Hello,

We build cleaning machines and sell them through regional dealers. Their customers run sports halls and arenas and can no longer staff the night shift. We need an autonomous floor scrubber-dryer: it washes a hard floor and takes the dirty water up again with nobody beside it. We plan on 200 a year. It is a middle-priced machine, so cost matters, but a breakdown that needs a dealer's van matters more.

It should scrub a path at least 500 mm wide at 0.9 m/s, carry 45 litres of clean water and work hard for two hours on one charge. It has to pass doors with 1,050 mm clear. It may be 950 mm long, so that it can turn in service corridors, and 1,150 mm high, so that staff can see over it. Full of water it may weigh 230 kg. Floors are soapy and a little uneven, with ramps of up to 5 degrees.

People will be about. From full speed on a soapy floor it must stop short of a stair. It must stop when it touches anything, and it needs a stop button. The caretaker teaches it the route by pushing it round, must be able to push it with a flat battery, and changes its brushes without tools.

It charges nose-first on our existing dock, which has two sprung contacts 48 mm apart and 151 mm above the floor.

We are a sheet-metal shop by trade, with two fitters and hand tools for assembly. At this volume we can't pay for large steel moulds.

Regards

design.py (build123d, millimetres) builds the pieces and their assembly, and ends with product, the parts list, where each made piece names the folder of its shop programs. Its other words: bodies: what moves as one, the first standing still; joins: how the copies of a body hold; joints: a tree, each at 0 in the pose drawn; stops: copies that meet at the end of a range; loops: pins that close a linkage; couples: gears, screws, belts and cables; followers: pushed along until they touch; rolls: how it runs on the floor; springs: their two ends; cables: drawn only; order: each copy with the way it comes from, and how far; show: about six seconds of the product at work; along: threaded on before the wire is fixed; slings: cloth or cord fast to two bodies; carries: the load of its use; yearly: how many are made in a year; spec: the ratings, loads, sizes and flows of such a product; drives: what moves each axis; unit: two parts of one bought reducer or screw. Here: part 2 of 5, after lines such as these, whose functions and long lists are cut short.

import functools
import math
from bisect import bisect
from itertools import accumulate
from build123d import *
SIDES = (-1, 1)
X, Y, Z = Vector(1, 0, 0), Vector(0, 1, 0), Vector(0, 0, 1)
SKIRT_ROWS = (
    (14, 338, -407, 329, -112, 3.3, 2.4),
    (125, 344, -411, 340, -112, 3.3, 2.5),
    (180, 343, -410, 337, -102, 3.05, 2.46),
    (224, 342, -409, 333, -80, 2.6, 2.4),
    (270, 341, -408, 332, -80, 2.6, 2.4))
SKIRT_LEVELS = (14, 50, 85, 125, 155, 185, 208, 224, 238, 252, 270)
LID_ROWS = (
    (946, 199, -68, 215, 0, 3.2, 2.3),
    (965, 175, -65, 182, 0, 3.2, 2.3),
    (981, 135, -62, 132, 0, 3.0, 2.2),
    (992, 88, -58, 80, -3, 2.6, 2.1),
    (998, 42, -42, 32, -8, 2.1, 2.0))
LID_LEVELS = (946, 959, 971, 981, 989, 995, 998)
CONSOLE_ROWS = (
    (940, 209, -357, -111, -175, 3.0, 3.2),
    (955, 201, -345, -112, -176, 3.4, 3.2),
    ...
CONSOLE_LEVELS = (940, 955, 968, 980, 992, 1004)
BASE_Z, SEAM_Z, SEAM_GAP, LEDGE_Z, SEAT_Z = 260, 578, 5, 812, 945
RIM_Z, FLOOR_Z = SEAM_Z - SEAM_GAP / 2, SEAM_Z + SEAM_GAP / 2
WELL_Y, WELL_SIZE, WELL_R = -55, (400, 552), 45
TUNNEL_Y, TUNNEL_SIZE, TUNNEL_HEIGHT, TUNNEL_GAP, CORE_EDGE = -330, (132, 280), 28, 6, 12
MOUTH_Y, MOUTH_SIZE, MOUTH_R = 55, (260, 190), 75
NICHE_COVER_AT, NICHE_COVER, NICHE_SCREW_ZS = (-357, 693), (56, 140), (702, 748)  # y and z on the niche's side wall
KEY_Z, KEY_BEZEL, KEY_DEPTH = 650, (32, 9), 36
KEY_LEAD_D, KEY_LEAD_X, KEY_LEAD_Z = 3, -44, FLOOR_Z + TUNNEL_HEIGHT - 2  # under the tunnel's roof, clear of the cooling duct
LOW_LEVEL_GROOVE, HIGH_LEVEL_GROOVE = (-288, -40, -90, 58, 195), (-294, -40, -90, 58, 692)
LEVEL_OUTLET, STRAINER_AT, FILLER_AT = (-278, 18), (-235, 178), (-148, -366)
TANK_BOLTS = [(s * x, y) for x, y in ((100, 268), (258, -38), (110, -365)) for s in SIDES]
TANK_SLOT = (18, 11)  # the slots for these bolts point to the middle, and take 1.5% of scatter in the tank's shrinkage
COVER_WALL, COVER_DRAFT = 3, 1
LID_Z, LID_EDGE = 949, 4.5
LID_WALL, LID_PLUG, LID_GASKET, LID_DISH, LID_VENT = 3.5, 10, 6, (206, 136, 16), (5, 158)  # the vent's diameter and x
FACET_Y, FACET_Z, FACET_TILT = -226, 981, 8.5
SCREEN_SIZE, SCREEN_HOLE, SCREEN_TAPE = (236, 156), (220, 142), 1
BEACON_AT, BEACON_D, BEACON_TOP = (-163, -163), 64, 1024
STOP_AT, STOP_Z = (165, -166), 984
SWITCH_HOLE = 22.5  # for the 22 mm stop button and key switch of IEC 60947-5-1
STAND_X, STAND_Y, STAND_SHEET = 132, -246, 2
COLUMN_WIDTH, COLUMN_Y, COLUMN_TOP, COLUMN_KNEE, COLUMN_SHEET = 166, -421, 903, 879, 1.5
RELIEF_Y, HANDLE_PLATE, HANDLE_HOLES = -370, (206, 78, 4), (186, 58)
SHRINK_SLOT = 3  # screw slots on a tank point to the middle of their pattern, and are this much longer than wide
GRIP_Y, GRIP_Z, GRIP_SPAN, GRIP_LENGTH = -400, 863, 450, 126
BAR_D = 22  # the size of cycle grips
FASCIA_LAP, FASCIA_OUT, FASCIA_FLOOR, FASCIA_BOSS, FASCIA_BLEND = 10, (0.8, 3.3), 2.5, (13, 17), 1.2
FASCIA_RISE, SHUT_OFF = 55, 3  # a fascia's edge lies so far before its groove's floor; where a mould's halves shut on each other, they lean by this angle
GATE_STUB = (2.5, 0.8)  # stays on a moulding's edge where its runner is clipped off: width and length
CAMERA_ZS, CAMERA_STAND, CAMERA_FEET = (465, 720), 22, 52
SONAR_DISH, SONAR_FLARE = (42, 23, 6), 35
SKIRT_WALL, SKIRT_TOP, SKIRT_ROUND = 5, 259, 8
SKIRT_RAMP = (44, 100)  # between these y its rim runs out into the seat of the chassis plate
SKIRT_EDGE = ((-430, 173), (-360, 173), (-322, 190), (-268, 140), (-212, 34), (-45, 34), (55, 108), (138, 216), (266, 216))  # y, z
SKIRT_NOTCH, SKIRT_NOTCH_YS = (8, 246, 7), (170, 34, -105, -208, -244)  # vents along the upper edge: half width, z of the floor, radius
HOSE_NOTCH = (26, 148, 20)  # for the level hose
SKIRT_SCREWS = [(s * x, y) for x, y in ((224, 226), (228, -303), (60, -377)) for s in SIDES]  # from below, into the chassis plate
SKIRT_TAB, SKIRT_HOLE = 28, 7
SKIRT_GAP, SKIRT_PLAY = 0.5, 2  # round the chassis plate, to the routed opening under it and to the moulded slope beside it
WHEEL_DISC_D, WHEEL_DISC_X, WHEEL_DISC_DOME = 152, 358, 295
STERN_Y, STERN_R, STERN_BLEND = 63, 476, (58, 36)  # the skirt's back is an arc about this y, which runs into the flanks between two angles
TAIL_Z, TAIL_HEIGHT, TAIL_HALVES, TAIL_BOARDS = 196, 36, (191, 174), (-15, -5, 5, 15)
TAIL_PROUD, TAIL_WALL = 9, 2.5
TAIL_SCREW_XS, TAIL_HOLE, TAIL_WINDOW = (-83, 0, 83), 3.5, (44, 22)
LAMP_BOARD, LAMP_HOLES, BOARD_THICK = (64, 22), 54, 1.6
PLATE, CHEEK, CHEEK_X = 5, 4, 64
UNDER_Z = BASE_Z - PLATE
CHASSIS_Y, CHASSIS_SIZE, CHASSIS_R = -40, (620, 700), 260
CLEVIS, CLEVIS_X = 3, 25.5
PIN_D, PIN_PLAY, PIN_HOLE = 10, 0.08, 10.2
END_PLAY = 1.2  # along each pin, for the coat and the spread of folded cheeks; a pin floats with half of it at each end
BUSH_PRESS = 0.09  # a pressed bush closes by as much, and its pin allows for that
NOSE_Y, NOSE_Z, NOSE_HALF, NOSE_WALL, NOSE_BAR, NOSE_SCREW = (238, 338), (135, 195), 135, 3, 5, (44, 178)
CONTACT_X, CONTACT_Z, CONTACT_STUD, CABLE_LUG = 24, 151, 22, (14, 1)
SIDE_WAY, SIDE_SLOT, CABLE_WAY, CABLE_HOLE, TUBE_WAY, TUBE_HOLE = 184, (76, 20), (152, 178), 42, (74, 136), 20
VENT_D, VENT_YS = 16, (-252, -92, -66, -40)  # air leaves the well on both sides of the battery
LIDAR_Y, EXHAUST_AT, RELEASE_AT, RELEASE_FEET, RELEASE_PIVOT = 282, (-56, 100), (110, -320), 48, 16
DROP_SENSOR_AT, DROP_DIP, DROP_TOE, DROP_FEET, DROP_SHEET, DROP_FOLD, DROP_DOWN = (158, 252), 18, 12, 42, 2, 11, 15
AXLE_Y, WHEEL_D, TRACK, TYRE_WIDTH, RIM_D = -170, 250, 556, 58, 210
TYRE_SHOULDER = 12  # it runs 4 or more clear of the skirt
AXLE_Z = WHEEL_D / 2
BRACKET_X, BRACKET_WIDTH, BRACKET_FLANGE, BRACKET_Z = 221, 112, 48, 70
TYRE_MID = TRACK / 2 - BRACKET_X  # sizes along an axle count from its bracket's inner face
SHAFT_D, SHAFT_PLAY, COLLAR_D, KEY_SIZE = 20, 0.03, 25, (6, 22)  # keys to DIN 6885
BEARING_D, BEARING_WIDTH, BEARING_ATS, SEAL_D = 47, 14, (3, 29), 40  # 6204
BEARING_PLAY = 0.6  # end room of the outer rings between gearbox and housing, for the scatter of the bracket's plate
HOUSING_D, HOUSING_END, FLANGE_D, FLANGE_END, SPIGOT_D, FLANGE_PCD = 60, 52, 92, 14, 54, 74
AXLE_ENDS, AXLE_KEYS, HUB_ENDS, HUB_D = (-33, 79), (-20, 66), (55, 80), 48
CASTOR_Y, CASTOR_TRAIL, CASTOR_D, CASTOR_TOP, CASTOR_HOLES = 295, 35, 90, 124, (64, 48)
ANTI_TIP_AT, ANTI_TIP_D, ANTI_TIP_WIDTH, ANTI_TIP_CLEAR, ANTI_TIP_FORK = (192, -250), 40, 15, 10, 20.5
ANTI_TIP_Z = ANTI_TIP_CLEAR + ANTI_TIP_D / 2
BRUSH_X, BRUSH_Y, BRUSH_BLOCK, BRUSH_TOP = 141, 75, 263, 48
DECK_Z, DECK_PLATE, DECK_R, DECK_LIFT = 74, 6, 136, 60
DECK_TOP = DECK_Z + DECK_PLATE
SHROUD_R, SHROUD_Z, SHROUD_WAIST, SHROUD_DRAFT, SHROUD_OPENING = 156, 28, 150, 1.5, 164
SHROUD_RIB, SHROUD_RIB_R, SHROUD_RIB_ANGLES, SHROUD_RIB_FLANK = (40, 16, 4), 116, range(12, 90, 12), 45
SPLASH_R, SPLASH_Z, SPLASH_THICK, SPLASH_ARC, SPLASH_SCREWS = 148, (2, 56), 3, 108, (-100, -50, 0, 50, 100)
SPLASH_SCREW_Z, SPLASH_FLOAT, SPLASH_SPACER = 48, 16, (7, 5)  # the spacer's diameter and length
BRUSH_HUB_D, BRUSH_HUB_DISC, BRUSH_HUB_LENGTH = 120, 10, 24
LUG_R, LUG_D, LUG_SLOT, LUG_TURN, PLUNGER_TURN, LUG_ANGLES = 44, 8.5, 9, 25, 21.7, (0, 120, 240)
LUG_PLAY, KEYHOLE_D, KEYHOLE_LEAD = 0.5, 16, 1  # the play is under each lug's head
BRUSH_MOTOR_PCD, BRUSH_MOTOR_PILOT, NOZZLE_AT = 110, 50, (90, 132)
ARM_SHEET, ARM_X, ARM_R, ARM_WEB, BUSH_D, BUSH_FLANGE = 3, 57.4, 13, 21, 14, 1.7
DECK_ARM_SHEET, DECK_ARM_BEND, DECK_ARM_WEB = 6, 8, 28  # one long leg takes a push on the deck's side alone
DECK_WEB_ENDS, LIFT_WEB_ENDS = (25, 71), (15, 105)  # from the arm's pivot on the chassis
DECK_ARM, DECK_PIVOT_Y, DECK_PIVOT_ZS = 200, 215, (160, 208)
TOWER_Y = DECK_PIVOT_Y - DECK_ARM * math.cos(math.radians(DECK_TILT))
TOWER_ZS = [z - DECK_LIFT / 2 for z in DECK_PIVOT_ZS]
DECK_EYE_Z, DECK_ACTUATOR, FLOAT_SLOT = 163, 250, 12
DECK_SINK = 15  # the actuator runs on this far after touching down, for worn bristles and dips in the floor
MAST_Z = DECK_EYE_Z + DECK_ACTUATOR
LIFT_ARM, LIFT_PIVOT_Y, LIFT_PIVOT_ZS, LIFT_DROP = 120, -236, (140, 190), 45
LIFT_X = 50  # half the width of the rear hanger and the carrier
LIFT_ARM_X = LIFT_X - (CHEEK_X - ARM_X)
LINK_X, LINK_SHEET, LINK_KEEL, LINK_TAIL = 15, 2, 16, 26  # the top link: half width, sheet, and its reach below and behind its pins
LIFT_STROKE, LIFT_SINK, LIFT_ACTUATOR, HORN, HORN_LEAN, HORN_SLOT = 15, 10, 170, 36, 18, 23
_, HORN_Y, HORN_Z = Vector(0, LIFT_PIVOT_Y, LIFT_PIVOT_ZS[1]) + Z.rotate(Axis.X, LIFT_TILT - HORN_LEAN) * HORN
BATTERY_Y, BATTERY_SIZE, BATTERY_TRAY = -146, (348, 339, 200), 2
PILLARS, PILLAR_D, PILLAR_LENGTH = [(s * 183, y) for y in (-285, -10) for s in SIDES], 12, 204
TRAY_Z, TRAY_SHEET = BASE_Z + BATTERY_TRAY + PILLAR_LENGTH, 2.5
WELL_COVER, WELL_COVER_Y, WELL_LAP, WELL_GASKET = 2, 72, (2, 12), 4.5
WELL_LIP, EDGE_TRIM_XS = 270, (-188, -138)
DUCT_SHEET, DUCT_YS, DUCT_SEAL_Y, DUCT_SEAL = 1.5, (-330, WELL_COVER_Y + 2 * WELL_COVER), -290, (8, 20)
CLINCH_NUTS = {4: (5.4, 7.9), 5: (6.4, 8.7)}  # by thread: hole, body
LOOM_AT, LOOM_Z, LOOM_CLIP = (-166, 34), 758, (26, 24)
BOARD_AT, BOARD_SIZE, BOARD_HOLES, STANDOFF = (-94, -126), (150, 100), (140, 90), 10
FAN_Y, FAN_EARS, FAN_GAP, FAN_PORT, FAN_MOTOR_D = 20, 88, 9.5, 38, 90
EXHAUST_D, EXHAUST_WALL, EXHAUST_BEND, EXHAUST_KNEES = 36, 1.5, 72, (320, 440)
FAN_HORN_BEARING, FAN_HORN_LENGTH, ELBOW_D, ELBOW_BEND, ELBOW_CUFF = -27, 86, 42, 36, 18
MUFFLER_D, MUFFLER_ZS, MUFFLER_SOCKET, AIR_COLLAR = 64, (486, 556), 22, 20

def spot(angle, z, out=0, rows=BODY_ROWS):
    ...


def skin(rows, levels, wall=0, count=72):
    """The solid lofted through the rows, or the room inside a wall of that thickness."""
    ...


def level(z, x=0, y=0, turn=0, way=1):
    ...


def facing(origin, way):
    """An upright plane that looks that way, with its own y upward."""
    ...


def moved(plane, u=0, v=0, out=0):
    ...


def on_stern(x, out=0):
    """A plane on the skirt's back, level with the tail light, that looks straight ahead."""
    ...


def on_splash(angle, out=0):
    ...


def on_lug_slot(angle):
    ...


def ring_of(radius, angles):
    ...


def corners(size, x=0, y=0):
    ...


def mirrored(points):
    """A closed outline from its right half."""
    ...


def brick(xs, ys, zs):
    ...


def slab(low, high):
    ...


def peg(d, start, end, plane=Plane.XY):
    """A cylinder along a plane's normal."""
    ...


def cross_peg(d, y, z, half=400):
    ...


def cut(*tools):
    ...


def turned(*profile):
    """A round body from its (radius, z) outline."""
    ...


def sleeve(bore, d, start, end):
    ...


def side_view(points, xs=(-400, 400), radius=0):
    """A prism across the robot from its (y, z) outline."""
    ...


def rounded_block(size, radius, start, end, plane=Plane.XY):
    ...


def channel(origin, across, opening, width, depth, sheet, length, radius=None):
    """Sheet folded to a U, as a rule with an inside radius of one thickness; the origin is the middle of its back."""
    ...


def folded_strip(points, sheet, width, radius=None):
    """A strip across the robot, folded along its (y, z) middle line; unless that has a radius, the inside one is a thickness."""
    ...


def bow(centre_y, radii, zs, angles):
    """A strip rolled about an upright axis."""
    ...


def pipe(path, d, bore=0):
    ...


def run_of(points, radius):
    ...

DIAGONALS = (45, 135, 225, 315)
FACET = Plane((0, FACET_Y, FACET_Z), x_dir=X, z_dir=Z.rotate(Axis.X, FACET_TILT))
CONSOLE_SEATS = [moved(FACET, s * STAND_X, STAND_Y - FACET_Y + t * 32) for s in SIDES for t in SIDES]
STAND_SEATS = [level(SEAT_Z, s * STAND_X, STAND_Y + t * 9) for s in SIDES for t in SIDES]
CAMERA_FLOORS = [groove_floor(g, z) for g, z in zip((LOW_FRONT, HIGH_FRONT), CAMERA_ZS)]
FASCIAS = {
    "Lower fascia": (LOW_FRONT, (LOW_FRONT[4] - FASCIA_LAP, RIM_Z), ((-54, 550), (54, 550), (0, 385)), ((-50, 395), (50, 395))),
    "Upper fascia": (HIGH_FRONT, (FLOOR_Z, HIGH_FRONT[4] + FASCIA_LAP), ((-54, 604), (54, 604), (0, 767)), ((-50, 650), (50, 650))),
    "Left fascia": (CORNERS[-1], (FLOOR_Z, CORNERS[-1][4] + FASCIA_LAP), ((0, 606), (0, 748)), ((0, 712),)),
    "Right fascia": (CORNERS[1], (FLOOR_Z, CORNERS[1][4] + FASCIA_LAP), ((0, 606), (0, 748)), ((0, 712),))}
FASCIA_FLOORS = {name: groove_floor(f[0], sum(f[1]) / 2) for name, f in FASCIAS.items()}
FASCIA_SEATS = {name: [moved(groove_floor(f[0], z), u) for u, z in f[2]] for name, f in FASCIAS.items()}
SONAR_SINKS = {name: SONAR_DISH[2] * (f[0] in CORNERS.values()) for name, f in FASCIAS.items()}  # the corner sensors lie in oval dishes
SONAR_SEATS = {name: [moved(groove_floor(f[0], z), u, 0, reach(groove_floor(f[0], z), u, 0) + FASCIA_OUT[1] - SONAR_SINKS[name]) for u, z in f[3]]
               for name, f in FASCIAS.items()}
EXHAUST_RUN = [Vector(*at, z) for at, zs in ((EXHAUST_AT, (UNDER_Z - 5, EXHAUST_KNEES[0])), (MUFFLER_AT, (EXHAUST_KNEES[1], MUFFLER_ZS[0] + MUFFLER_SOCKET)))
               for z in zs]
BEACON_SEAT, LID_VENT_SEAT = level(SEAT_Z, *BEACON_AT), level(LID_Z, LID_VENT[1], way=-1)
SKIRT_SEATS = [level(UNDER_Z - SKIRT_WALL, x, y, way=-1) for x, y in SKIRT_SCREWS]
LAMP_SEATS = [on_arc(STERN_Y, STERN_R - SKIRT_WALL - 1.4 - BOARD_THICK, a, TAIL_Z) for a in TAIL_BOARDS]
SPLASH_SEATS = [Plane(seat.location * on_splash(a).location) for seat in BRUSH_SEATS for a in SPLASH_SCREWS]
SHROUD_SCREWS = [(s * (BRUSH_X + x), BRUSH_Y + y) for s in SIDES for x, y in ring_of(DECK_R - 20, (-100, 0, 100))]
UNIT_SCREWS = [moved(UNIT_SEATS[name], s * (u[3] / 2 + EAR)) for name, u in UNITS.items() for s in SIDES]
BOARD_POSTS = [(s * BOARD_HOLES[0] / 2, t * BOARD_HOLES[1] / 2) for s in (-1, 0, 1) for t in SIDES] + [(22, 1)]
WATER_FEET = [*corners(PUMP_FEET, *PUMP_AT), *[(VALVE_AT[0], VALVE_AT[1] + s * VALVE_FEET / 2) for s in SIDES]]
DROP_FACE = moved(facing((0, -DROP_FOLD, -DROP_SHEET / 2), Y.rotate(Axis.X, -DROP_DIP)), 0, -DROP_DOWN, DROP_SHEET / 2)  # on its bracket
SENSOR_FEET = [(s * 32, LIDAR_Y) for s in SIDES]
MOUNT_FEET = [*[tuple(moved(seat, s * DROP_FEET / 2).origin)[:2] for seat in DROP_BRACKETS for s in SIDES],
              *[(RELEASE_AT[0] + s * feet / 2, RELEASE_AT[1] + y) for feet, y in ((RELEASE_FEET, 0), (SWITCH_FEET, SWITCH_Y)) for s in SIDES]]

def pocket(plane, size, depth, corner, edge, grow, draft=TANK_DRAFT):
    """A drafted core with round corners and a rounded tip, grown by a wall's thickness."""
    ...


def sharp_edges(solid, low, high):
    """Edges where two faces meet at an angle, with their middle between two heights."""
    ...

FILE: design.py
# ---------------------------------------------------------------- lid and console

@functools.cache
def lid_body(wall=0):
    """The lid as a solid, or the room inside it. A plug finds the tank's mouth; its dish stiffens it, and gives the return bend room."""
    lean = 30
    dish = [side + 2 * wall * (1 / math.cos(math.radians(lean)) - 1) for side in LID_DISH[:2]]
    with BuildPart() as body:
        add(skin(LID_ROWS, LID_LEVELS, wall, 48))
        cut(slab(0, LID_Z + wall))
        fillet(body.faces().sort_by(Axis.Z)[0].edges(), LID_EDGE - wall)
        add(pocket(level(LID_Z + 5, 0, MOUTH_Y, way=-1), [side - 2 for side in MOUTH_SIZE], LID_PLUG + 5, MOUTH_R - 1, 6, -wall))
        cut(pocket(level(LID_Z - LID_PLUG, 0, MOUTH_Y), dish, LID_DISH[2], 50, 10, wall, lean))
        fillet(sharp_edges(body.part, 0, LID_Z - 1), 10 - wall)
        if wall:
            fillet(sharp_edges(body.part, 0, LID_Z + wall + 0.1), wall)
    return body.part


def make_lid():
    """One hollow moulding. Its vent opens outside the gasket."""
    with BuildPart() as lid:
        add(lid_body())
        cut(lid_body(LID_WALL), peg(LID_VENT[0], -LID_WALL - 1, 1, LID_VENT_SEAT))
    return lid.part


def make_lid_gasket():
    """Soft foam, stretched round the plug. The lid and the vacuum squeeze it by a third."""
    with BuildPart() as gasket:
        with BuildSketch():
            for grow, mode in ((13, Mode.ADD), (-2, Mode.SUBTRACT)):
                RectangleRounded(MOUTH_SIZE[0] + 2 * grow, MOUTH_SIZE[1] + 2 * grow, MOUTH_R + grow, mode=mode)
        extrude(amount=LID_GASKET)
    return gasket.part


def console_body(wall=0):
    with BuildPart() as pad:
        with BuildSketch(level(SEAT_Z + 5, *STOP_AT)):
            Circle(23 - wall)
        extrude(amount=STOP_Z - SEAT_Z - 5 - wall, taper=4)
        fillet(pad.edges().sort_by(Axis.Z)[-1], 5 - wall)
    with BuildPart() as body:
        add(skin(CONSOLE_ROWS, CONSOLE_LEVELS, wall, 64))
        split(bisect_by=FACET.offset(-wall), keep=Keep.BOTTOM)
        fillet(body.faces().sort_by(Axis.Z)[-1].edges(), 9 - wall)
        add(pad.part)
    return body.part


def make_console():
    """Its rim stands just off the seat, so that water which gets in by the beacon runs out again."""
    with BuildPart() as console:
        add(console_body())
        cut(slab(0, SEAT_Z + 0.5))
        cut(console_body(COVER_WALL))
        cut(rounded_block(SCREEN_HOLE, 6, 5, 70, level(SEAT_Z, 0, FACET_Y)),
            peg(BEACON_D + 2, 0, 70, BEACON_SEAT), peg(SWITCH_HOLE, -10, 10, level(STOP_Z, *STOP_AT)),
            *[peg(4.5, -6, 2, seat) for seat in CONSOLE_SEATS])
    return console.part


def make_screen_tape():
    """Double-sided foam tape, which bonds and seals the screen's bezel"""
    with BuildPart() as tape:
        with BuildSketch():
            RectangleRounded(*SCREEN_SIZE, 8)
            RectangleRounded(*[side + 2 for side in SCREEN_HOLE], 6, mode=Mode.SUBTRACT)
        extrude(amount=SCREEN_TAPE)
    return tape.part


def make_console_bracket():
    """Carries the console at the screen's slope"""
    t, home = STAND_SHEET, level(SEAT_Z, STAND_X, STAND_Y).location.inverse()
    slope = Plane(home * FACET.offset(-COVER_WALL - t / 2).location)
    lips = [(y, slope.origin.Z + (y - slope.origin.Y) * math.tan(math.radians(FACET_TILT))) for y in (-40, -21, 21, 40)]
    with BuildPart() as bracket:
        add(folded_strip([*lips[:2], *[(y, t / 2) for y, _ in lips[1:3]], *lips[2:]], t, 16))
        ends = bracket.edges().filter_by(Axis(slope.origin, slope.z_dir)).sort_by(Axis.Y)
        fillet(ends[:2] + ends[-2:], 7)
        cut(*[peg(5.5, 0, t, Plane(home * seat.location)) for seat in STAND_SEATS[2:]],
            *[peg(3.3, -8, 0, Plane(home * seat.location)) for seat in CONSOLE_SEATS[2:]])
    return bracket.part


# ---------------------------------------------------------------- column and handle

def shrink_slots(places, d, start, end):
    """Slots that take the scatter of a tank's shrinkage."""
    middle = sum((Vector(*place) for place in places), Vector()) / len(places)
    with BuildPart() as slots:
        with BuildSketch(level(start)):
            for x, y in places:
                with Locations((x, y)):
                    SlotCenterToCenter(SHRINK_SLOT, d, rotation=math.degrees(math.atan2(y - middle.Y, x - middle.X)))
        extrude(amount=end - start)
    return slots.part


def make_handle_plate():
    back = facing((0, RELIEF_Y, GRIP_Z), -Y)
    with BuildPart() as plate:
        with BuildSketch(back):
            RectangleRounded(*HANDLE_PLATE[:2], 8)
        extrude(amount=HANDLE_PLATE[2])
        cut(back.location * shrink_slots(corners(HANDLE_HOLES), 6.6, 0, HANDLE_PLATE[2]))
    return plate.part


def make_column():
    t, front, foot = COLUMN_SHEET, RELIEF_Y - HANDLE_PLATE[2], FLOOR_Z + 4
    with BuildPart() as column:
        add(channel((0, COLUMN_Y, GRIP_Z), X, Y, COLUMN_WIDTH, 60, t, 800))
        add(side_view([(COLUMN_Y - 1, foot), (COLUMN_Y + 8.5, foot), (COLUMN_Y + 16, LEDGE_Z + 4), (front - 12, LEDGE_Z + 4),
                       (front, LEDGE_Z + 14), (front, COLUMN_TOP - 2), (COLUMN_Y + 5, COLUMN_KNEE + 4),
                       (COLUMN_Y + 5, COLUMN_KNEE - 1), (COLUMN_Y - 1, COLUMN_KNEE - 1)]), mode=Mode.INTERSECT)
        add(column_roof())
        cut(cross_peg(BAR_D + 0.2, GRIP_Y, GRIP_Z))
    return column.part


def column_roof():
    """The flange that closes the column's top, sloping up to the handle plate."""
    t, slope = COLUMN_SHEET, 66
    with BuildPart() as roof:
        with BuildSketch(level(COLUMN_KNEE - 2, 0, COLUMN_Y + t / 2)):
            Rectangle(COLUMN_WIDTH - 6 * t, t)
        extrude(amount=3)
        revolve(roof.faces().sort_by(Axis.Z)[-1], Axis((0, COLUMN_Y + 2 * t, COLUMN_KNEE + 1), -X), slope)
        way = Z.rotate(Axis.X, -slope)
        extrude(roof.faces().filter_by(Axis((0, 0, 0), way))[0], amount=48.5, dir=way)
    return roof.part


def make_niche_cover():
    """It carries the key switch, and shuts the bay behind it."""
    with BuildPart() as cover:
        with BuildSketch():
            RectangleRounded(*NICHE_COVER, 6)
            for d, zs in ((6.5, NICHE_SCREW_ZS), (SWITCH_HOLE, [KEY_Z])):
                with Locations(*[(0, z - NICHE_COVER_AT[1]) for z in zs]):
                    Circle(d / 2, mode=Mode.SUBTRACT)
        extrude(amount=COVER_WALL)
    return cover.part


def make_handlebar():
    return sleeve(BAR_D - 4, BAR_D, 4 - GRIP_SPAN / 2, GRIP_SPAN / 2 - 4)


# ---------------------------------------------------------------- sensor fascias and nose

def sector(name, out):
    """The slice of the body that a fascia lies on, standing out by so much, as seen from the groove's floor."""
    (x, y, *_), (low, high) = FASCIAS[name][:2]
    middle, sections = math.degrees(math.atan2(x, y + 60)), []
    for k in range(7):
        z = low - 20 + (high - low + 40) * k / 6
        points = [Vector(p.X, p.Y, z) for i in range(-7, 8) for p in [spot(middle + 3 * i, z, out)]]
        sections.append(Wire([Edge.make_spline(points, parameters=list(range(len(points)))),
                              Edge.make_line(points[-1], (0, -200, z)), Edge.make_line((0, -200, z), points[0])]))
    return Solid.make_loft([FASCIA_FLOORS[name].to_local_coords(section) for section in sections])


def fascia_seats(name, seats):
    return [level(p.Z, p.X, p.Y) for seat in seats for p in [FASCIA_FLOORS[name].to_local_coords(seat.origin)]]


def drafted_peg(d, start, end, plane):
    return Solid.make_cone(d / 2, d / 2 + (end - start) * math.tan(math.radians(COVER_DRAFT)), end - start, plane.offset(start))


def sonar_dishes(name, wall=0):
    """The flared oval before a corner sensor, or that with its wall."""
    wider = 2 * wall * math.tan(math.radians(45 - SONAR_FLARE / 2))
    with BuildPart() as dish:
        with BuildSketch(Plane.XY.offset(-wall)):
            SlotOverall(SONAR_DISH[0] + wider, SONAR_DISH[1] + wider)
        extrude(amount=3 * SONAR_DISH[2], taper=-SONAR_FLARE)
    return [seat.location * dish.part for seat in fascia_seats(name, SONAR_SEATS[name]) if SONAR_SINKS[name]]


@functools.cache
def fascia_back(name):
    """The room behind a fascia, between its screw bosses, dishes and sensor sleeves."""
    with BuildPart() as room:
        add(sector(name, FASCIA_OUT[0]))
        cut(*[drafted_peg(FASCIA_BOSS[1], 0, 130, seat) for seat in fascia_seats(name, FASCIA_SEATS[name])],
            *[drafted_peg(23.5, -10, 20, seat) for seat in fascia_seats(name, SONAR_SEATS[name])], *sonar_dishes(name, FASCIA_FLOOR))
        back = max(room.faces(), key=lambda face: len(face.inner_wires()))
        fillet([edge for root in back.inner_wires() for edge in root.edges()], FASCIA_BLEND)
    return room.part


def fascia_outline(name, grow=0):
    """A drafted prism on the groove's floor; the two corners away from the seam are rounded."""
    groove, (low, high) = FASCIAS[name][:2]
    grow += FASCIA_RISE * math.tan(math.radians(SHUT_OFF))
    with BuildPart() as prism:
        with BuildSketch(Plane.XY.offset(-1)) as view:
            Rectangle(groove[3] + 2 * (FASCIA_LAP + grow), high - low + 2 * grow)
            fillet(view.vertices().group_by(Axis.Y)[-1 if low > SEAM_Z else 0], 18 + grow)
        extrude(amount=130, taper=SHUT_OFF)
    return prism.part


def fascia_runner(name):
    """The runner's strip, from the middle of a fascia out over the seam."""
    return brick([s * GATE_STUB[0] / 2 for s in SIDES], (0, -150 if FASCIAS[name][1][0] > SEAM_Z else 150), (0, 100))


def fascia(name):
    groove, (low, high) = FASCIAS[name][:2]
    screws, sensors = [fascia_seats(name, seats[name]) for seats in (FASCIA_SEATS, SONAR_SEATS)]
    with BuildPart() as panel:
        add(fascia_outline(name))
        add(fascia_outline(name, GATE_STUB[1]) & fascia_runner(name))
        add(sector(name, FASCIA_OUT[1]), mode=Mode.INTERSECT)
        cut(fascia_back(name), *sonar_dishes(name))
        cut(*[drafted_peg(FASCIA_BOSS[0], FASCIA_FLOOR, 130, seat) for seat in screws], *[drafted_peg(20.2, -7, 20, seat) for seat in sensors])
        cut(shrink_slots([tuple(seat.origin)[:2] for seat in screws], 5.5, -1, 5), *[peg(20, -11, 0, seat) for seat in sensors])
        for seat in fascia_seats(name, [floor for floor in CAMERA_FLOORS if not groove[0] and low < floor.origin.Z < high]):
            cut(rounded_block((84, 22), 10, 30, 130, seat))
    return panel.part


def make_lower_fascia():
    return fascia("Lower fascia")


def make_upper_fascia():
    return fascia("Upper fascia")


def make_left_fascia():
    return fascia("Left fascia")


def make_right_fascia():
    return fascia("Right fascia")


def make_camera_bracket():
    """A hat section behind each depth camera"""
    t, half, foot = 1.5, 15.25, CAMERA_FEET / 2 + 8
    with BuildPart() as bracket:
        add(folded_strip(mirrored([(foot, t / 2), (half, t / 2), (half, CAMERA_STAND - t / 2)]), t, 60))
        cut(*[peg(5.5, -1, 3, level(0, 0, s * CAMERA_FEET / 2)) for s in SIDES],
            *[peg(3.4, -3, 1, level(CAMERA_STAND, s * 22.5)) for s in SIDES])
    return bracket.part


def nose_body(wall):
    """Its top, sides and lower edge are drafted toward the front."""
    depth, lean, sections = NOSE_Y[1] - NOSE_Y[0], math.tan(math.radians(SHUT_OFF)), []
    for z, half, way in ((NOSE_Z[0], NOSE_HALF - 22, 1), (NOSE_Z[1] - wall, NOSE_HALF, -1)):
        with BuildSketch(Plane((0, NOSE_Y[1], z), x_dir=X, z_dir=Z.rotate(Axis.X, way * SHUT_OFF))) as plan:
            Polygon(*mirrored([(half - wall + depth / 2 * lean, -depth - wall), (half - wall, -(depth + wall) / 2), (78 - wall / 2, -wall)]), align=None)
            fillet(plan.vertices().filter_by_position(Axis.Y, 1 - depth, 0), 24 - wall)
        sections.append(plan.sketch.face().outer_wire())
    with BuildPart() as body:
        add(Solid.make_loft(sections))
        fillet(body.faces().sort_by(Axis.Z)[-1].edges().sort_by(Axis.Y)[1:], 4.5 - wall)
    return body.part


def make_nose():
    front = facing((0, NOSE_Y[1], 0), Y)
    with BuildPart() as nose:
        add(nose_body(0))
        cut(nose_body(NOSE_WALL))
        with BuildSketch(Plane.XY.offset(NOSE_Z[1] - 9)) as notch:  # round the hanger and the lidar
            Polygon(*mirrored([(CHEEK_X + 3, NOSE_Y[0] - 10), (CHEEK_X + 2, NOSE_Y[0] + 10), (27, NOSE_Y[0] + 10), (26, LIDAR_Y + 26)]), align=None)
            fillet(notch.vertices().group_by(Axis.Y)[-1], 25)
        extrude(amount=18, dir=Z, mode=Mode.SUBTRACT)
        cut(*[peg(5.5, -5, 1, moved(front, s * NOSE_SCREW[0], NOSE_SCREW[1])) for s in SIDES],
            *[peg(6.5, -5, 1, moved(front, s * CONTACT_X, CONTACT_Z)) for s in SIDES])
    return nose.part


def make_charging_contact():
    """A brass nut holds it in the nose. The cable's lug is clamped between that nut and a second, with no plastic in the joint."""
    return turned((0, -CONTACT_STUD), (2.3, -CONTACT_STUD), (3, 0.7 - CONTACT_STUD), (3, -2), (2.2, -2), (2.2, 0), (10, 0), (10, 4), (0, 4))


def make_drop_bracket():
    """Its origin is between its screws, under the chassis plate"""
    t = DROP_SHEET
    with BuildPart() as bracket:
        add(folded_strip([(7, -t / 2), (-DROP_FOLD, -t / 2), tuple(moved(DROP_FACE, 0, -8, -t / 2).origin)[1:]], t, DROP_FEET + 14))
        cut(*[peg(d, -t - 1, 1, moved(seat, s * DROP_FEET / 2)) for d, seat in ((4.5, Plane.XY), (CLINCH_NUTS[4][0], DROP_FACE)) for s in SIDES])
    return bracket.part

# ---------------------------------------------------------------- skirt and tail light

@functools.cache
def skirt_body(wall=0):
    """The base as a closed solid, with a crowned disc over each wheel and a seat for the chassis plate, or the room inside it."""
    r, crown, dome = WHEEL_DISC_D / 2 - 0.88 * wall, WHEEL_DISC_X - wall, WHEEL_DISC_DOME - wall
    rim, sink = crown - dome + math.sqrt(dome ** 2 - r ** 2), SKIRT_TOP - UNDER_Z
    with BuildPart() as discs:
        with BuildSketch(level(AXLE_Z, 0, AXLE_Y)) as section:
            with BuildLine():
                Polyline((crown, 0), (rim - 30, 0), (rim - 30, r + 5), (rim, r))
                TangentArc((crown, 0), (rim, r), tangent=(0, 1))
            make_face()
            fillet(section.vertices().sort_by_distance((rim, r))[0], 9 - wall)
        revolve(axis=Axis((0, AXLE_Y, AXLE_Z), X))
        mirror(about=Plane.YZ)
    wider = SKIRT_PLAY + sink + wall * (math.sqrt(2) - 1)
    top = [(y, z - wall) for y, z in ((-600, SKIRT_TOP), (SKIRT_RAMP[0], SKIRT_TOP), (SKIRT_RAMP[1], UNDER_Z), (600, UNDER_Z))]
    with BuildPart() as body:
        add(skin(SKIRT_ROWS, SKIRT_LEVELS, wall))
        cut(slab(0, SKIRT_LEVELS[0] + 1 + wall), side_view([*top, (600, SEAM_Z), (-600, SEAM_Z)], radius=100))
        fillet(sharp_edges(body.part, 0, SEAM_Z), SKIRT_ROUND - wall)
        add(discs.part)
        fillet(sharp_edges(body.part, 0, SEAM_Z), 3 + 0.8 * wall)  # the melt gathers a little on the inner blend
        cut(pocket(level(SKIRT_TOP, 0, CHASSIS_Y, way=-1), [side + 2 * wider for side in CHASSIS_SIZE], sink, CHASSIS_R + wider, 3, wall, 45))
    return body.part


def skirt_notches(side):
    """Each as y, half width, z of its floor, and radius."""
    return [(y, *SKIRT_NOTCH) for y in SKIRT_NOTCH_YS] + [(LOW_LEVEL_GROOVE[1], *HOSE_NOTCH)] * (side < 0)


def skirt_trim():
    """What stays of the moulding, seen from the side."""
    with BuildSketch(Plane.YZ) as trim:
        Polygon(*SKIRT_EDGE, *[(SKIRT_EDGE[k][0], SKIRT_TOP + 10) for k in (-1, 0)], align=None)
        fillet([trim.vertices().sort_by_distance(corner)[0] for corner in SKIRT_EDGE[1:-1]], 40)
    return trim.sketch.face()


@functools.cache
def skirt_opening():
    """It passes over the wheels, and leaves six tabs that reach under the chassis plate"""
    with BuildSketch() as opening:
        with Locations((0, CHASSIS_Y)):
            RectangleRounded(*[side + 2 * SKIRT_GAP for side in CHASSIS_SIZE], CHASSIS_R + SKIRT_GAP)
        for x, y in SKIRT_SCREWS:
            with Locations(Pos(x, y) * Rot(Z=math.degrees(math.atan2(y - CHASSIS_Y, x))) * Pos(SKIRT_TAB / 2, 0)):
                SlotCenterToCenter(SKIRT_TAB, SKIRT_TAB, mode=Mode.SUBTRACT)
        fillet([root for place in SKIRT_SCREWS for root in opening.vertices().sort_by_distance(place)[2:4]], 7)
    return opening.sketch.face()


def make_skirt():
    """One band round the back and both flanks. Its open ends spread by hand, so it comes off to the rear for service."""
    with BuildPart() as skirt:
        add(skirt_body())
        cut(skirt_body(SKIRT_WALL))
        extrude(skirt_trim(), amount=400, both=True, mode=Mode.INTERSECT)
        extrude(skirt_opening().moved(Pos(0, 0, UNDER_Z)), amount=SKIRT_WALL + 2, both=True, mode=Mode.SUBTRACT)
        cut(*[rounded_block((2 * half, 300), radius, 0, 400, facing((0, y, z + 150), X * s)) for s in SIDES for y, half, z, radius in skirt_notches(s)])
        cut(*[rounded_block(TAIL_WINDOW, 7, -20, 20, on_stern(seat.origin.X)) for seat in LAMP_SEATS], *[peg(SKIRT_HOLE, -9, 1, seat) for seat in SKIRT_SEATS],
            *[peg(4, 0, 10, moved(seat, s * LAMP_HOLES / 2)) for seat in LAMP_SEATS for s in SIDES],
            *[peg(TAIL_HOLE, -2, SKIRT_WALL + 2, on_stern(x)) for x in TAIL_SCREW_XS])
    return skirt.part


def stern_drum(out):
    return peg(2 * (STERN_R + out), 0, SEAM_Z, level(0, 0, STERN_Y))


def lens_body(wall=0):
    """The lens as a solid, drafted toward the rear, or the room inside it."""
    with BuildPart() as body:
        with BuildSketch(facing((0, on_stern(TAIL_HALVES[0], -1).origin.Y, TAIL_Z), -Y)) as view:
            Polygon(*mirrored([(half, s * TAIL_HEIGHT / 2) for half, s in zip(TAIL_HALVES, SIDES)]), align=None)
            fillet(view.vertices(), 7)
            if wall:
                offset(amount=-wall)
        extrude(amount=55, taper=COVER_DRAFT)
        add(stern_drum(TAIL_PROUD - wall), mode=Mode.INTERSECT)
        fillet(body.faces().filter_by(GeomType.CYLINDER).sort_by(SortBy.AREA)[-1].edges(), 3.5 - wall)
    return body.part


def lens_runner(end):
    """The runner under the middle of the lens, down to a height."""
    return brick([s * GATE_STUB[0] / 2 for s in SIDES], (STERN_Y - STERN_R - 2, STERN_Y - STERN_R + 1), (end, TAIL_Z - TAIL_HEIGHT / 2 + 1))


def make_tail_lens():
    """Three screws from inside the skirt draw its rim tight."""
    with BuildPart() as lens:
        add(lens_body())
        add(lens_runner(TAIL_Z - TAIL_HEIGHT / 2))
        cut(lens_body(TAIL_WALL).cut(*[drafted_peg(7, -2, 15, facing(on_stern(x).origin, -Y)) for x in TAIL_SCREW_XS]), stern_drum(0.1))
        inside = max(lens.faces(), key=lambda face: len(face.inner_wires()))
        fillet([edge for root in inside.inner_wires() for edge in root.edges()], 1)
        cut(*[peg(2.5, 1.8 - TAIL_PROUD, 2, on_stern(x)) for x in TAIL_SCREW_XS])
    return lens.part


def make_lamp_board():
    with BuildPart() as board:
        with BuildSketch():
            Rectangle(*LAMP_BOARD)
            with GridLocations(LAMP_HOLES, 0, 2, 1):
                Circle(1.6, mode=Mode.SUBTRACT)
        extrude(amount=BOARD_THICK)
    return board.part


# ---------------------------------------------------------------- chassis

def make_chassis_plate():
    with BuildPart() as plate:
        with BuildSketch():
            with Locations((0, CHASSIS_Y)):
                RectangleRounded(*CHASSIS_SIZE, CHASSIS_R)
            for d, places in ((100, [(s * BRUSH_X, BRUSH_Y) for s in SIDES]), (52, [STRAINER_AT]), (44, [LEVEL_OUTLET, (LOW_LEVEL_GROOVE[0] - 32, LOW_LEVEL_GROOVE[1])]),
                              (CABLE_HOLE, mirrored([CABLE_WAY])), (EXHAUST_D + 0.4, [EXHAUST_AT]), (TUBE_HOLE, mirrored([TUBE_WAY])),
                              (6.6, PILLARS), (5, SKIRT_SCREWS), (4, WATER_FEET + SENSOR_FEET + MOUNT_FEET)):
                with Locations(*places):
                    Circle(d / 2, mode=Mode.SUBTRACT)
            with Locations((0, BRUSH_Y)):
                RectangleRounded(2 * (CLEVIS_X - CLEVIS), 36, 4, mode=Mode.SUBTRACT)
            with Locations(*mirrored([(SIDE_WAY, AXLE_Y)])):  # cable ways beside the battery
                SlotOverall(*SIDE_SLOT, rotation=90, mode=Mode.SUBTRACT)
            with Locations(*mirrored([(SIDE_WAY, y) for y in VENT_YS])):
                Circle(VENT_D / 2, mode=Mode.SUBTRACT)
            for x, y in TANK_BOLTS:
                with Locations((x, y)):
                    SlotOverall(*TANK_SLOT, rotation=math.degrees(math.atan2(y - CHASSIS_Y, x)), mode=Mode.SUBTRACT)
        extrude(amount=PLATE)
    return plate.part


def make_wheel_bracket():
    """Its origin is on the axle, z outward and y upward."""
    with BuildPart() as bracket:
        add(channel((0, (UNDER_Z + BRACKET_Z) / 2 - AXLE_Z, PLATE), X, -Z, BRACKET_WIDTH, BRACKET_FLANGE, PLATE, UNDER_Z - BRACKET_Z))
        cut(peg(SPIGOT_D + 0.3, -1, 9), *[peg(9, -1, 9, level(0, x, y)) for x, y in ring_of(FLANGE_PCD / 2, DIAGONALS)])
    return bracket.part


def make_front_hanger():
    rear, front, knee = DECK_PIVOT_Y - 20, NOSE_Y[1] - NOSE_WALL - NOSE_BAR, NOSE_Z[1] - 5
    with BuildPart() as hanger:
        add(channel((0, CASTOR_Y, CASTOR_TOP), X, Z, 2 * CHEEK_X, UNDER_Z - CASTOR_TOP, CHEEK, 300))
        add(side_view([(rear + 25, 0), (front, 0), (front, knee), (245, knee), (245, BASE_Z), (rear, BASE_Z),
                       (rear, DECK_PIVOT_ZS[0] - 14), (rear + 25, DECK_PIVOT_ZS[0] - 14)], radius=2), mode=Mode.INTERSECT)
        cut(*[cross_peg(PIN_HOLE, DECK_PIVOT_Y, z) for z in DECK_PIVOT_ZS],
            *[peg(9, -1, 6, level(CASTOR_TOP, x, y)) for x, y in corners(CASTOR_HOLES, 0, CASTOR_Y)])
    return hanger.part


def make_nose_bar():
    with BuildPart() as bar:
        with BuildSketch():
            RectangleRounded(2 * CHEEK_X, 22, 2)
            with GridLocations(2 * NOSE_SCREW[0], 0, 2, 1):
                Circle(2.5, mode=Mode.SUBTRACT)
        extrude(amount=NOSE_BAR)
    return bar.part


def make_rear_hanger():
    """One of two cheeks, which are welded under the chassis plate with a jig's pins through their holes."""
    low, rear, front = LIFT_PIVOT_ZS[0] - 15, LIFT_PIVOT_Y - 20, LIFT_PIVOT_Y + 20
    with BuildPart() as hanger:
        with BuildSketch(Plane.YZ) as side:
            Polygon((rear, low), (front, low), (front, UNDER_Z), (rear - 40, UNDER_Z), align=None)
            fillet(side.vertices().group_by(Axis.Y)[0], 10)
        extrude(amount=CHEEK / 2, both=True)
        cut(*[cross_peg(PIN_HOLE, LIFT_PIVOT_Y, z) for z in LIFT_PIVOT_ZS], cross_peg(16, HORN_Y, HORN_Z))
    return hanger.part


def make_mast():
    with BuildPart() as mast:
        height = MAST_Z + 18 - BASE_Z
        add(channel((0, -26, height / 2), X, Y, 2 * CLEVIS_X, 44, CLEVIS, height))
        cut(cross_peg(PIN_HOLE, 0, MAST_Z - BASE_Z))
    return mast.part


def make_tail_clevis():
    eye = UNDER_Z - HORN_Z
    with BuildPart() as fork:
        add(channel((0, 0, 0), X, Z, 2 * CLEVIS_X, eye + 20, CLEVIS, 50))
        add(rounded_block((32, 100), 10, -50, 50, facing((0, 0, eye + 13 - 50), X)), mode=Mode.INTERSECT)
        cut(cross_peg(PIN_HOLE, 0, eye))
    return fork.part


def make_deck_lug():
    """At work the pin stands free in the slot, so the deck's whole weight is on the brushes, and it follows the floor."""
    eye, slot = DECK_EYE_Z - DECK_TOP - CHEEK, DECK_SINK + FLOAT_SLOT
    with BuildPart() as lug:
        with BuildSketch() as outline:
            Rectangle(32, eye + 13, align=(Align.CENTER, Align.MIN))
            fillet(outline.vertices().group_by(Axis.Y)[-1], 10)
            with Locations((0, eye - slot / 2)):
                SlotCenterToCenter(slot, PIN_HOLE, rotation=90, mode=Mode.SUBTRACT)
        extrude(amount=CLEVIS)
    return lug.part


def make_battery_tray():
    t = BATTERY_TRAY
    with BuildPart() as tray:
        add(channel((0, BATTERY_Y, 0), Y, Z, BATTERY_SIZE[1] + 4 * t, 22, t, BATTERY_SIZE[0] - 8))
        for x, y in PILLARS:
            add(rounded_block((40, 30), 6, 0, t, level(0, x - math.copysign(11.5, x), y)))
            cut(peg(6.6, -1, 3, level(0, x, y)))
    return tray.part


def make_pillar():
    with BuildPart() as pillar:
        add(peg(PILLAR_D, 0, PILLAR_LENGTH))
        cut(peg(6, 0, 16), peg(6, PILLAR_LENGTH - 16, PILLAR_LENGTH))
    return pillar.part


def make_electronics_tray():
    with BuildPart() as tray:
        with BuildSketch():
            with Locations((0, -133)):
                RectangleRounded(384, 360, 24)
            with Locations(*[(s * 194, AXLE_Y + 4) for s in SIDES]):  # cable ways
                RectangleRounded(40, 76, 8, mode=Mode.SUBTRACT)
            for d, places in ((6.6, PILLARS), (CLINCH_NUTS[4][0], [tuple(seat.origin)[:2] for seat in UNIT_SCREWS]), (CLINCH_NUTS[5][0], [LOOM_AT]),
                              (4.2, [(BOARD_AT[0] + x, BOARD_AT[1] + y) for x, y in BOARD_POSTS])):
                with Locations(*places):
                    Circle(d / 2, mode=Mode.SUBTRACT)
        extrude(amount=TRAY_SHEET)
    return tray.part


def make_battery_pad():
    """Foam, 6 thick, which the tray squeezes to 4."""
    return rounded_block((300, 20), 4, -6, 0)


def well_outline(lap):
    """The rear part of the well's mouth, grown by a lap."""
    with BuildSketch() as plan:
        with Locations((0, WELL_Y)):
            RectangleRounded(WELL_SIZE[0] + 2 * lap, WELL_SIZE[1] + 2 * lap, WELL_R + lap)
        with Locations((0, WELL_COVER_Y)):
            Rectangle(600, 600, align=(Align.CENTER, Align.MIN), mode=Mode.SUBTRACT)
    return plan.sketch


def make_well_cover():
    """It roofs the battery and the electrics, and laps onto the clean tank's rim. Cables come in under its front edge."""
    t = WELL_COVER
    with BuildPart() as cover:
        extrude(well_outline(WELL_LAP[1]), amount=t)
        add(folded_strip([(WELL_COVER_Y - 10, t / 2), (WELL_COVER_Y + 2.5 * t, t / 2), (WELL_COVER_Y + 2.5 * t, t + TUNNEL_HEIGHT - TUNNEL_GAP)], t, WELL_LIP))
        cut(*[peg(6.6, -1, t + 1, level(0, x, y)) for x, y in PILLARS[2:]])
    return cover.part


def make_well_gasket():
    """Closed-cell foam, which the cover and the recovery tank on it squeeze by a third."""
    with BuildPart() as gasket:
        extrude(well_outline(WELL_LAP[1]) - well_outline(WELL_LAP[0]), amount=-WELL_GASKET)
    return gasket.part


def duct_outline(grow):
    """The cooling duct's section, grown all round; it stands on the well cover."""
    with BuildSketch() as section:
        RectangleRounded(TUNNEL_SIZE[0] + 2 * (grow - TUNNEL_GAP), 2 * (TUNNEL_HEIGHT + grow - TUNNEL_GAP), CORE_EDGE + grow - TUNNEL_GAP)
        Rectangle(600, 600, align=(Align.CENTER, Align.MAX), mode=Mode.SUBTRACT)
    return section.sketch


def make_cooling_duct():
    """It brings room air from the tunnel to the fan motor's end, through 2400 mm2; the cover's lip closes its front.
    The warm air leaves by the well, the seam and the vents in the chassis plate."""
    t, (rear, front) = WELL_COVER, DUCT_YS
    with BuildPart() as duct:
        extrude(facing((0, rear, 0), Y) * (duct_outline(0) - duct_outline(-DUCT_SHEET)), amount=front - rear)
        cut(peg(FAN_MOTOR_D - 4, 0, TUNNEL_HEIGHT, level(0, 0, FAN_Y)), side_view([(front - t, 0), (front, 0), (front, t)]))
    return duct.part


def make_duct_seal():
    """Foam, which the tunnel squeezes by a quarter, so that no warm air comes back. The key switch's lead drops into a notch as the tank is shut."""
    with BuildPart() as seal:
        extrude(duct_outline(DUCT_SEAL[0]) - duct_outline(0), amount=DUCT_SEAL[1])
        cut(rounded_block((KEY_LEAD_D, 2 * KEY_LEAD_D), 1.2, 0, DUCT_SEAL[1], level(0, -KEY_LEAD_X, KEY_LEAD_Z + KEY_LEAD_D / 2 - FLOOR_Z)))
    return seal.part


def make_motor_collar():
    """Foam on the cooling duct. The motor's end dips into it as the tank is shut."""
    return sleeve(FAN_MOTOR_D - 2, FAN_MOTOR_D + 18, 0, AIR_COLLAR)


def make_exhaust_pipe():
    """It leads the fan's wet air past the electrics and out under the chassis."""
    return pipe(run_of(EXHAUST_RUN, EXHAUST_BEND), EXHAUST_D, EXHAUST_D - 2 * EXHAUST_WALL)


def make_exhaust_collar():
    """Foam on the muffler. The elbow's nose dips into it as the tank is shut, so no hose crosses the seam."""
    return sleeve(ELBOW_D - 2, MUFFLER_D, 0, AIR_COLLAR)


def make_control_board():
    with BuildPart() as board:
        with BuildSketch():
            Rectangle(*BOARD_SIZE)
            with Locations(*BOARD_POSTS):
                Circle(1.6, mode=Mode.SUBTRACT)
        extrude(amount=BOARD_THICK)
    return board.part


# ---------------------------------------------------------------- wheels

def keyway(z):
    """The seat for a key in a shaft along z, on its +x side."""
    with BuildPart() as seat:
        with BuildSketch(facing((SHAFT_D / 2 - 3.5, 0, z), X)):
            SlotOverall(KEY_SIZE[1], KEY_SIZE[0], rotation=90)
        extrude(amount=KEY_SIZE[0])
    return seat.part


def keyed_bore(start, end):
    return peg(SHAFT_D, start, end).fuse(brick((0, SHAFT_D / 2 + 2.8), (-KEY_SIZE[0] / 2, KEY_SIZE[0] / 2), (start, end)))


def make_axle():
    middle, seat, end = sum(AXLE_ENDS) / 2, SHAFT_D / 2 + 0.005, (SHAFT_D - SHAFT_PLAY) / 2
    tip, shoulder, step = AXLE_ENDS[1], BEARING_ATS[1], BEARING_ATS[1] + BEARING_WIDTH
    half = [(COLLAR_D / 2, shoulder), (seat, shoulder), (seat, step - 1), (end, step), (end, tip - 1), (end - 1, tip), (0, tip)]
    with BuildPart() as axle:
        add(turned(*half, *[(r, 2 * middle - z) for r, z in reversed(half)]))
        cut(*[keyway(z) for z in AXLE_KEYS], peg(8, tip - 18, tip))
    return axle.part


def make_bearing_housing():
    lip, bore, seal = BEARING_ATS[1] + BEARING_WIDTH + BEARING_PLAY, BEARING_D / 2 - 0.01, SEAL_D / 2
    with BuildPart() as housing:
        add(turned((bore + 0.5, 0.5), (SPIGOT_D / 2 - 0.5, 0.5), (SPIGOT_D / 2, 1), (SPIGOT_D / 2, PLATE), (FLANGE_D / 2, PLATE),
                   (FLANGE_D / 2, FLANGE_END), (HOUSING_D / 2, FLANGE_END), (HOUSING_D / 2, HOUSING_END - 1), (HOUSING_D / 2 - 1, HOUSING_END),
                   (seal + 0.5, HOUSING_END), (seal, HOUSING_END - 0.5), (seal, lip), (bore, lip), (bore, 1)))
        with PolarLocations(FLANGE_PCD / 2, 4, 45):
            Hole(4.5)
    return housing.part


def make_seal_sleeve():
    return sleeve(SHAFT_D, COLLAR_D, BEARING_ATS[1] + BEARING_WIDTH, HUB_ENDS[0])


def wheel_casting(stock=0):
    """The dished wheel, with stock on the faces that are turned; it parts in the middle of its web."""
    web, rim = sum(HUB_ENDS) / 2, RIM_D / 2
    inner, outer = TYRE_MID - TYRE_WIDTH / 2, TYRE_MID + TYRE_WIDTH / 2
    tread = [(rim + stock, inner - stock), (rim + stock + 1.5, web), (rim + stock, outer + stock)] if stock else [(rim, inner), (rim, outer)]
    lean = 0.06  # draft inside the rim and on the hub

    def wall(r, z, way):
        return r + way * lean * abs(z - web), z

    with BuildPart() as wheel:
        with BuildSketch(Plane.XZ) as section:
            Polygon((0, HUB_ENDS[0] - stock), wall(HUB_D / 2, HUB_ENDS[0] - stock, -1), wall(HUB_D / 2, web - 5, -1), wall(rim - 9, web - 5, 1),
                    wall(rim - 9, inner - stock, 1), *tread, wall(rim - 9, outer + stock, 1), wall(rim - 9, web + 5, 1),
                    wall(HUB_D / 2, web + 5, -1), wall(HUB_D / 2, HUB_ENDS[1] + stock, -1), (0, HUB_ENDS[1] + stock), align=None)
            fillet([v for v in section.vertices() if abs(abs(v.Y - web) - 5) < 0.01], 5)
        revolve(axis=Axis.Z)
    return wheel.part


def make_wheel():
    with BuildPart() as wheel:
        add(wheel_casting())
        cut(keyed_bore(*HUB_ENDS))
    return wheel.part


def make_tyre():
    with BuildPart() as tyre:
        add(sleeve(RIM_D, WHEEL_D, TYRE_MID - TYRE_WIDTH / 2, TYRE_MID + TYRE_WIDTH / 2))
        fillet(tyre.edges().filter_by(GeomType.CIRCLE).group_by(SortBy.RADIUS)[-1], TYRE_SHOULDER)
    return tyre.part


def make_end_washer():
    return sleeve(8.5, 36, 0, 4)


def make_anti_tip_fork():
    """It is welded to the rear flange of a wheel bracket. Its origin is on the roller's axle."""
    back, top = AXLE_Y - BRACKET_WIDTH / 2 - ANTI_TIP_AT[1], BRACKET_Z + 36 - ANTI_TIP_Z
    with BuildPart() as fork:
        add(channel((0, back, 0), X, -Y, ANTI_TIP_FORK, 50, 2, 200))
        add(side_view([(back + 9, -9), (-10, -9), (-10, 12), (back - 12, top), (back + 9, top)], radius=5), mode=Mode.INTERSECT)
        cut(cross_peg(6.2, 0, 0))
    return fork.part


def roller(d):
    r, half = d / 2, ANTI_TIP_WIDTH / 2
    return turned((3, -half), (r - 2, -half), (r, 2 - half), (r, half - 2), (r - 2, half), (3, half))


def make_anti_tip_roller():
    return roller(ANTI_TIP_D)


# ---------------------------------------------------------------- lifts

def lift_arm(length, half, ends, sheet=ARM_SHEET, web=ARM_WEB, radius=None):
    """A fork that reaches back from its pivot on the chassis."""
    with BuildPart() as arm:
        add(channel((0, -sum(ends) / 2, web), X, -Z, 2 * half, web, sheet, ends[1] - ends[0], radius))
        for s in SIDES:
            with BuildSketch(facing((s * half, -length / 2, 0), X * -s)):
                SlotCenterToCenter(length, 2 * ARM_R)
            extrude(amount=sheet)
        cut(cross_peg(BUSH_D, 0, 0), cross_peg(BUSH_D, -length, 0))
    return arm.part


def make_deck_arm():
    return lift_arm(DECK_ARM, ARM_X, DECK_WEB_ENDS, DECK_ARM_SHEET, DECK_ARM_WEB, DECK_ARM_BEND)


def make_squeegee_arm():
    return lift_arm(LIFT_ARM, LIFT_ARM_X, LIFT_WEB_ENDS)


def make_top_link():
    """A narrow channel, open upward. Its sides rise to two slotted horns for the actuator's rod."""
    tail, low = -LIFT_ARM - LINK_TAIL, -2 * LINK_KEEL
    with BuildPart() as link:
        add(channel((0, -LIFT_ARM / 2, -LINK_KEEL), X, Z, 2 * LINK_X, 90, LINK_SHEET, 200))
        add(side_view([(tail, low), (14, low), (14, 8), (27, HORN + 6), (-18, HORN + 21), (-60, ARM_R), (tail, ARM_R)], radius=4), mode=Mode.INTERSECT)
        cut(cross_peg(BUSH_D, 0, 0), cross_peg(BUSH_D, -LIFT_ARM, 0))
        with BuildSketch(Plane.YZ):
            with Locations(Rot(Z=-HORN_LEAN) * Pos(-HORN_SLOT / 2, HORN)):
                SlotCenterToCenter(HORN_SLOT, PIN_HOLE)
        extrude(amount=LINK_X, both=True, mode=Mode.SUBTRACT)
    return link.part


def flanged_bush(flange):
    seat = (BUSH_D + BUSH_PRESS) / 2
    return turned((PIN_D / 2, -7), (seat - 0.4, -7), (seat, -6.6), (seat, 0), (10, 0), (10, flange), (PIN_D / 2, flange))


def make_arm_bush():
    return flanged_bush(BUSH_FLANGE)


def make_link_bush():
    """Its long flange keeps the top link in the middle."""
    return flanged_bush(LIFT_ARM_X + BUSH_FLANGE - LINK_X)


def headed_pin(d, grip, groove, clip, play=PIN_PLAY):
    """A pin with a groove for a DIN 6799 clip; z = 0 is under its head."""
    r, near = (d - play) / 2, -grip - END_PLAY
    far = near - clip - 0.05
    return turned((0, far - 2.5), (r - 0.6, far - 2.5), (r, far - 1.9), (r, far), (groove / 2, far), (groove / 2, near), (r, near),
                  (r, 0), (d / 2 + 2, 0), (d / 2 + 2, 2.5), (0, 2.5))


def make_arm_pin():
    return headed_pin(PIN_D, 2 * CHEEK_X, 8, 1, PIN_PLAY + BUSH_PRESS)


def make_lift_pin():
    return headed_pin(PIN_D, 2 * LIFT_X, 8, 1, PIN_PLAY + BUSH_PRESS)


def make_horn_pin():
    return headed_pin(PIN_D, 2 * LINK_X, 8, 1)


def make_actuator_pin():
    return headed_pin(PIN_D, 2 * CLEVIS_X, 8, 1)


def make_anti_tip_pin():
    """The squeegee's rear wheel runs on the same pin."""
    return headed_pin(6, ANTI_TIP_FORK, 5, 0.7)


# ---------------------------------------------------------------- scrub deck

def twin_outline(radius, z):
    """Two discs joined by a shallow waist."""
    waist = SHROUD_R + SHROUD_WAIST
    share, height = radius / waist, math.sqrt(waist ** 2 - BRUSH_X ** 2)
    x, y, neck = BRUSH_X * (1 - share), height * share, height - waist + radius
    points = [(x, -y), (BRUSH_X + radius, 0), (x, y), (0, neck), (-x, y), (-BRUSH_X - radius, 0), (-x, -y), (0, -neck), (x, -y)]
    return Wire([Edge.make_three_point_arc(*[(u, BRUSH_Y + v, z) for u, v in points[k:k + 3]]) for k in range(0, 8, 2)])


def make_deck_plate():
    with BuildPart() as plate:
        with BuildSketch():
            add(Face(twin_outline(DECK_R, 0)))
            with Locations(*[(s * BRUSH_X, BRUSH_Y) for s in SIDES]):
                Circle(BRUSH_MOTOR_PILOT / 2 + 0.2, mode=Mode.SUBTRACT)
                with PolarLocations(BRUSH_MOTOR_PCD / 2, 4, 45):
                    Circle(3, mode=Mode.SUBTRACT)
            with Locations(*mirrored([NOZZLE_AT])):
                Circle(5, mode=Mode.SUBTRACT)
            with Locations(*SHROUD_SCREWS):
                Circle(2.5, mode=Mode.SUBTRACT)
        extrude(amount=DECK_PLATE)
    return plate.part


def make_deck_tower():
    rear, top = TOWER_Y - 15, TOWER_ZS[1] + 14
    with BuildPart() as tower:
        add(channel((0, BRUSH_Y, DECK_TOP), X, Z, 2 * CHEEK_X, 120, CHEEK, 200))
        add(side_view([(rear, 0), (100, 0), (100, DECK_TOP + 28), (58, DECK_TOP + 28), (rear + 30, top), (rear, top)], radius=6), mode=Mode.INTERSECT)
        cut(*[cross_peg(PIN_HOLE, TOWER_Y, z) for z in TOWER_ZS])
    return tower.part


def shroud_body(wall=0):
    top, lean = DECK_TOP + COVER_WALL - wall, math.tan(math.radians(SHROUD_DRAFT))
    with BuildPart() as body:
        with BuildSketch(Plane.XY.offset(SHROUD_Z - 3 * wall)):
            add(Face(twin_outline(SHROUD_R - wall + 3 * wall * lean, 0)))
        extrude(amount=top - SHROUD_Z + 3 * wall, taper=SHROUD_DRAFT)
        fillet(body.edges().group_by(Axis.Z)[-1], 14 - wall)
        # Radial ribs stiffen the top round each brush.
        narrower, angles = 2 * wall * math.tan(math.radians(SHROUD_RIB_FLANK / 2)), [s * a for s in SIDES for a in SHROUD_RIB_ANGLES]
        with BuildSketch(*[level(top, s * BRUSH_X, BRUSH_Y, 90 - s * 90) for s in SIDES]):
            with Locations(*[Rot(Z=a) * Pos(SHROUD_RIB_R, 0) for a in angles]):
                SlotOverall(SHROUD_RIB[0] - narrower, SHROUD_RIB[1] - narrower)
        extrude(amount=SHROUD_RIB[2], taper=90 - SHROUD_RIB_FLANK)
    return body.part


def make_deck_shroud():
    with BuildPart() as shroud:
        add(shroud_body())
        cut(shroud_body(COVER_WALL), *[peg(4.5, -6, 1, seat) for seat in SPLASH_SEATS])
        with BuildSketch(level(DECK_TOP - 1, 0, BRUSH_Y)):
            SlotCenterToCenter(2 * BRUSH_X, SHROUD_OPENING)
            with Locations(*[(x, y - BRUSH_Y) for x, y in SHROUD_SCREWS]):
                Circle(2.75)
        extrude(amount=10, mode=Mode.SUBTRACT)
    return shroud.part


def make_splash_skirt():
    """It hangs inside the shroud by upright slots, and rides up on their spacers as the bristles wear: only its own weight is on the floor."""
    width = SPLASH_SPACER[0] + 1
    with BuildPart() as skirt:
        add(bow(0, (SPLASH_R, SPLASH_R + SPLASH_THICK), SPLASH_Z, (90 - SPLASH_ARC, 90 + SPLASH_ARC)))
        cut(*[rounded_block((width, SPLASH_FLOAT + SPLASH_SPACER[0]), 3, -12, 0, moved(on_splash(a), 0, -SPLASH_FLOAT / 2)) for a in SPLASH_SCREWS])
    return skirt.part

def make_brush_hub():
    """Three keyhole slots take the brush's lugs. The drive presses them to one end, and ball plungers keep them there"""
    r, end = KEYHOLE_D / 2, LUG_TURN - math.degrees((LUG_SLOT - LUG_D) / 2 / LUG_R)
    with BuildPart() as hub:
        add(turned((0, 0), (BRUSH_HUB_D / 2, 0), (BRUSH_HUB_D / 2, BRUSH_HUB_DISC), (HUB_D / 2, BRUSH_HUB_DISC),
                   (HUB_D / 2, BRUSH_HUB_LENGTH), (0, BRUSH_HUB_LENGTH)))
        with BuildSketch():
            for angle in LUG_ANGLES:
                SlotArc(Edge.make_three_point_arc(*ring_of(LUG_R, (angle - end, angle, angle + end))), LUG_SLOT)
            with PolarLocations(LUG_R, 3):
                Circle(r)
        extrude(amount=BRUSH_HUB_DISC, mode=Mode.SUBTRACT)
        with PolarLocations(LUG_R, 3):  # countersinks lead each head in from below, and up onto the disc as the brush is twisted
            cut(*[turned((0, z), (r + KEYHOLE_LEAD, z), (0, z + way * (r + KEYHOLE_LEAD))) for z, way in ((0, 1), (BRUSH_HUB_DISC, -1))])
        cut(keyed_bore(0, BRUSH_HUB_LENGTH), *[peg(5, -1, 14, on_lug_slot(a + s * PLUNGER_TURN)) for a in LUG_ANGLES for s in SIDES])
    return hub.part
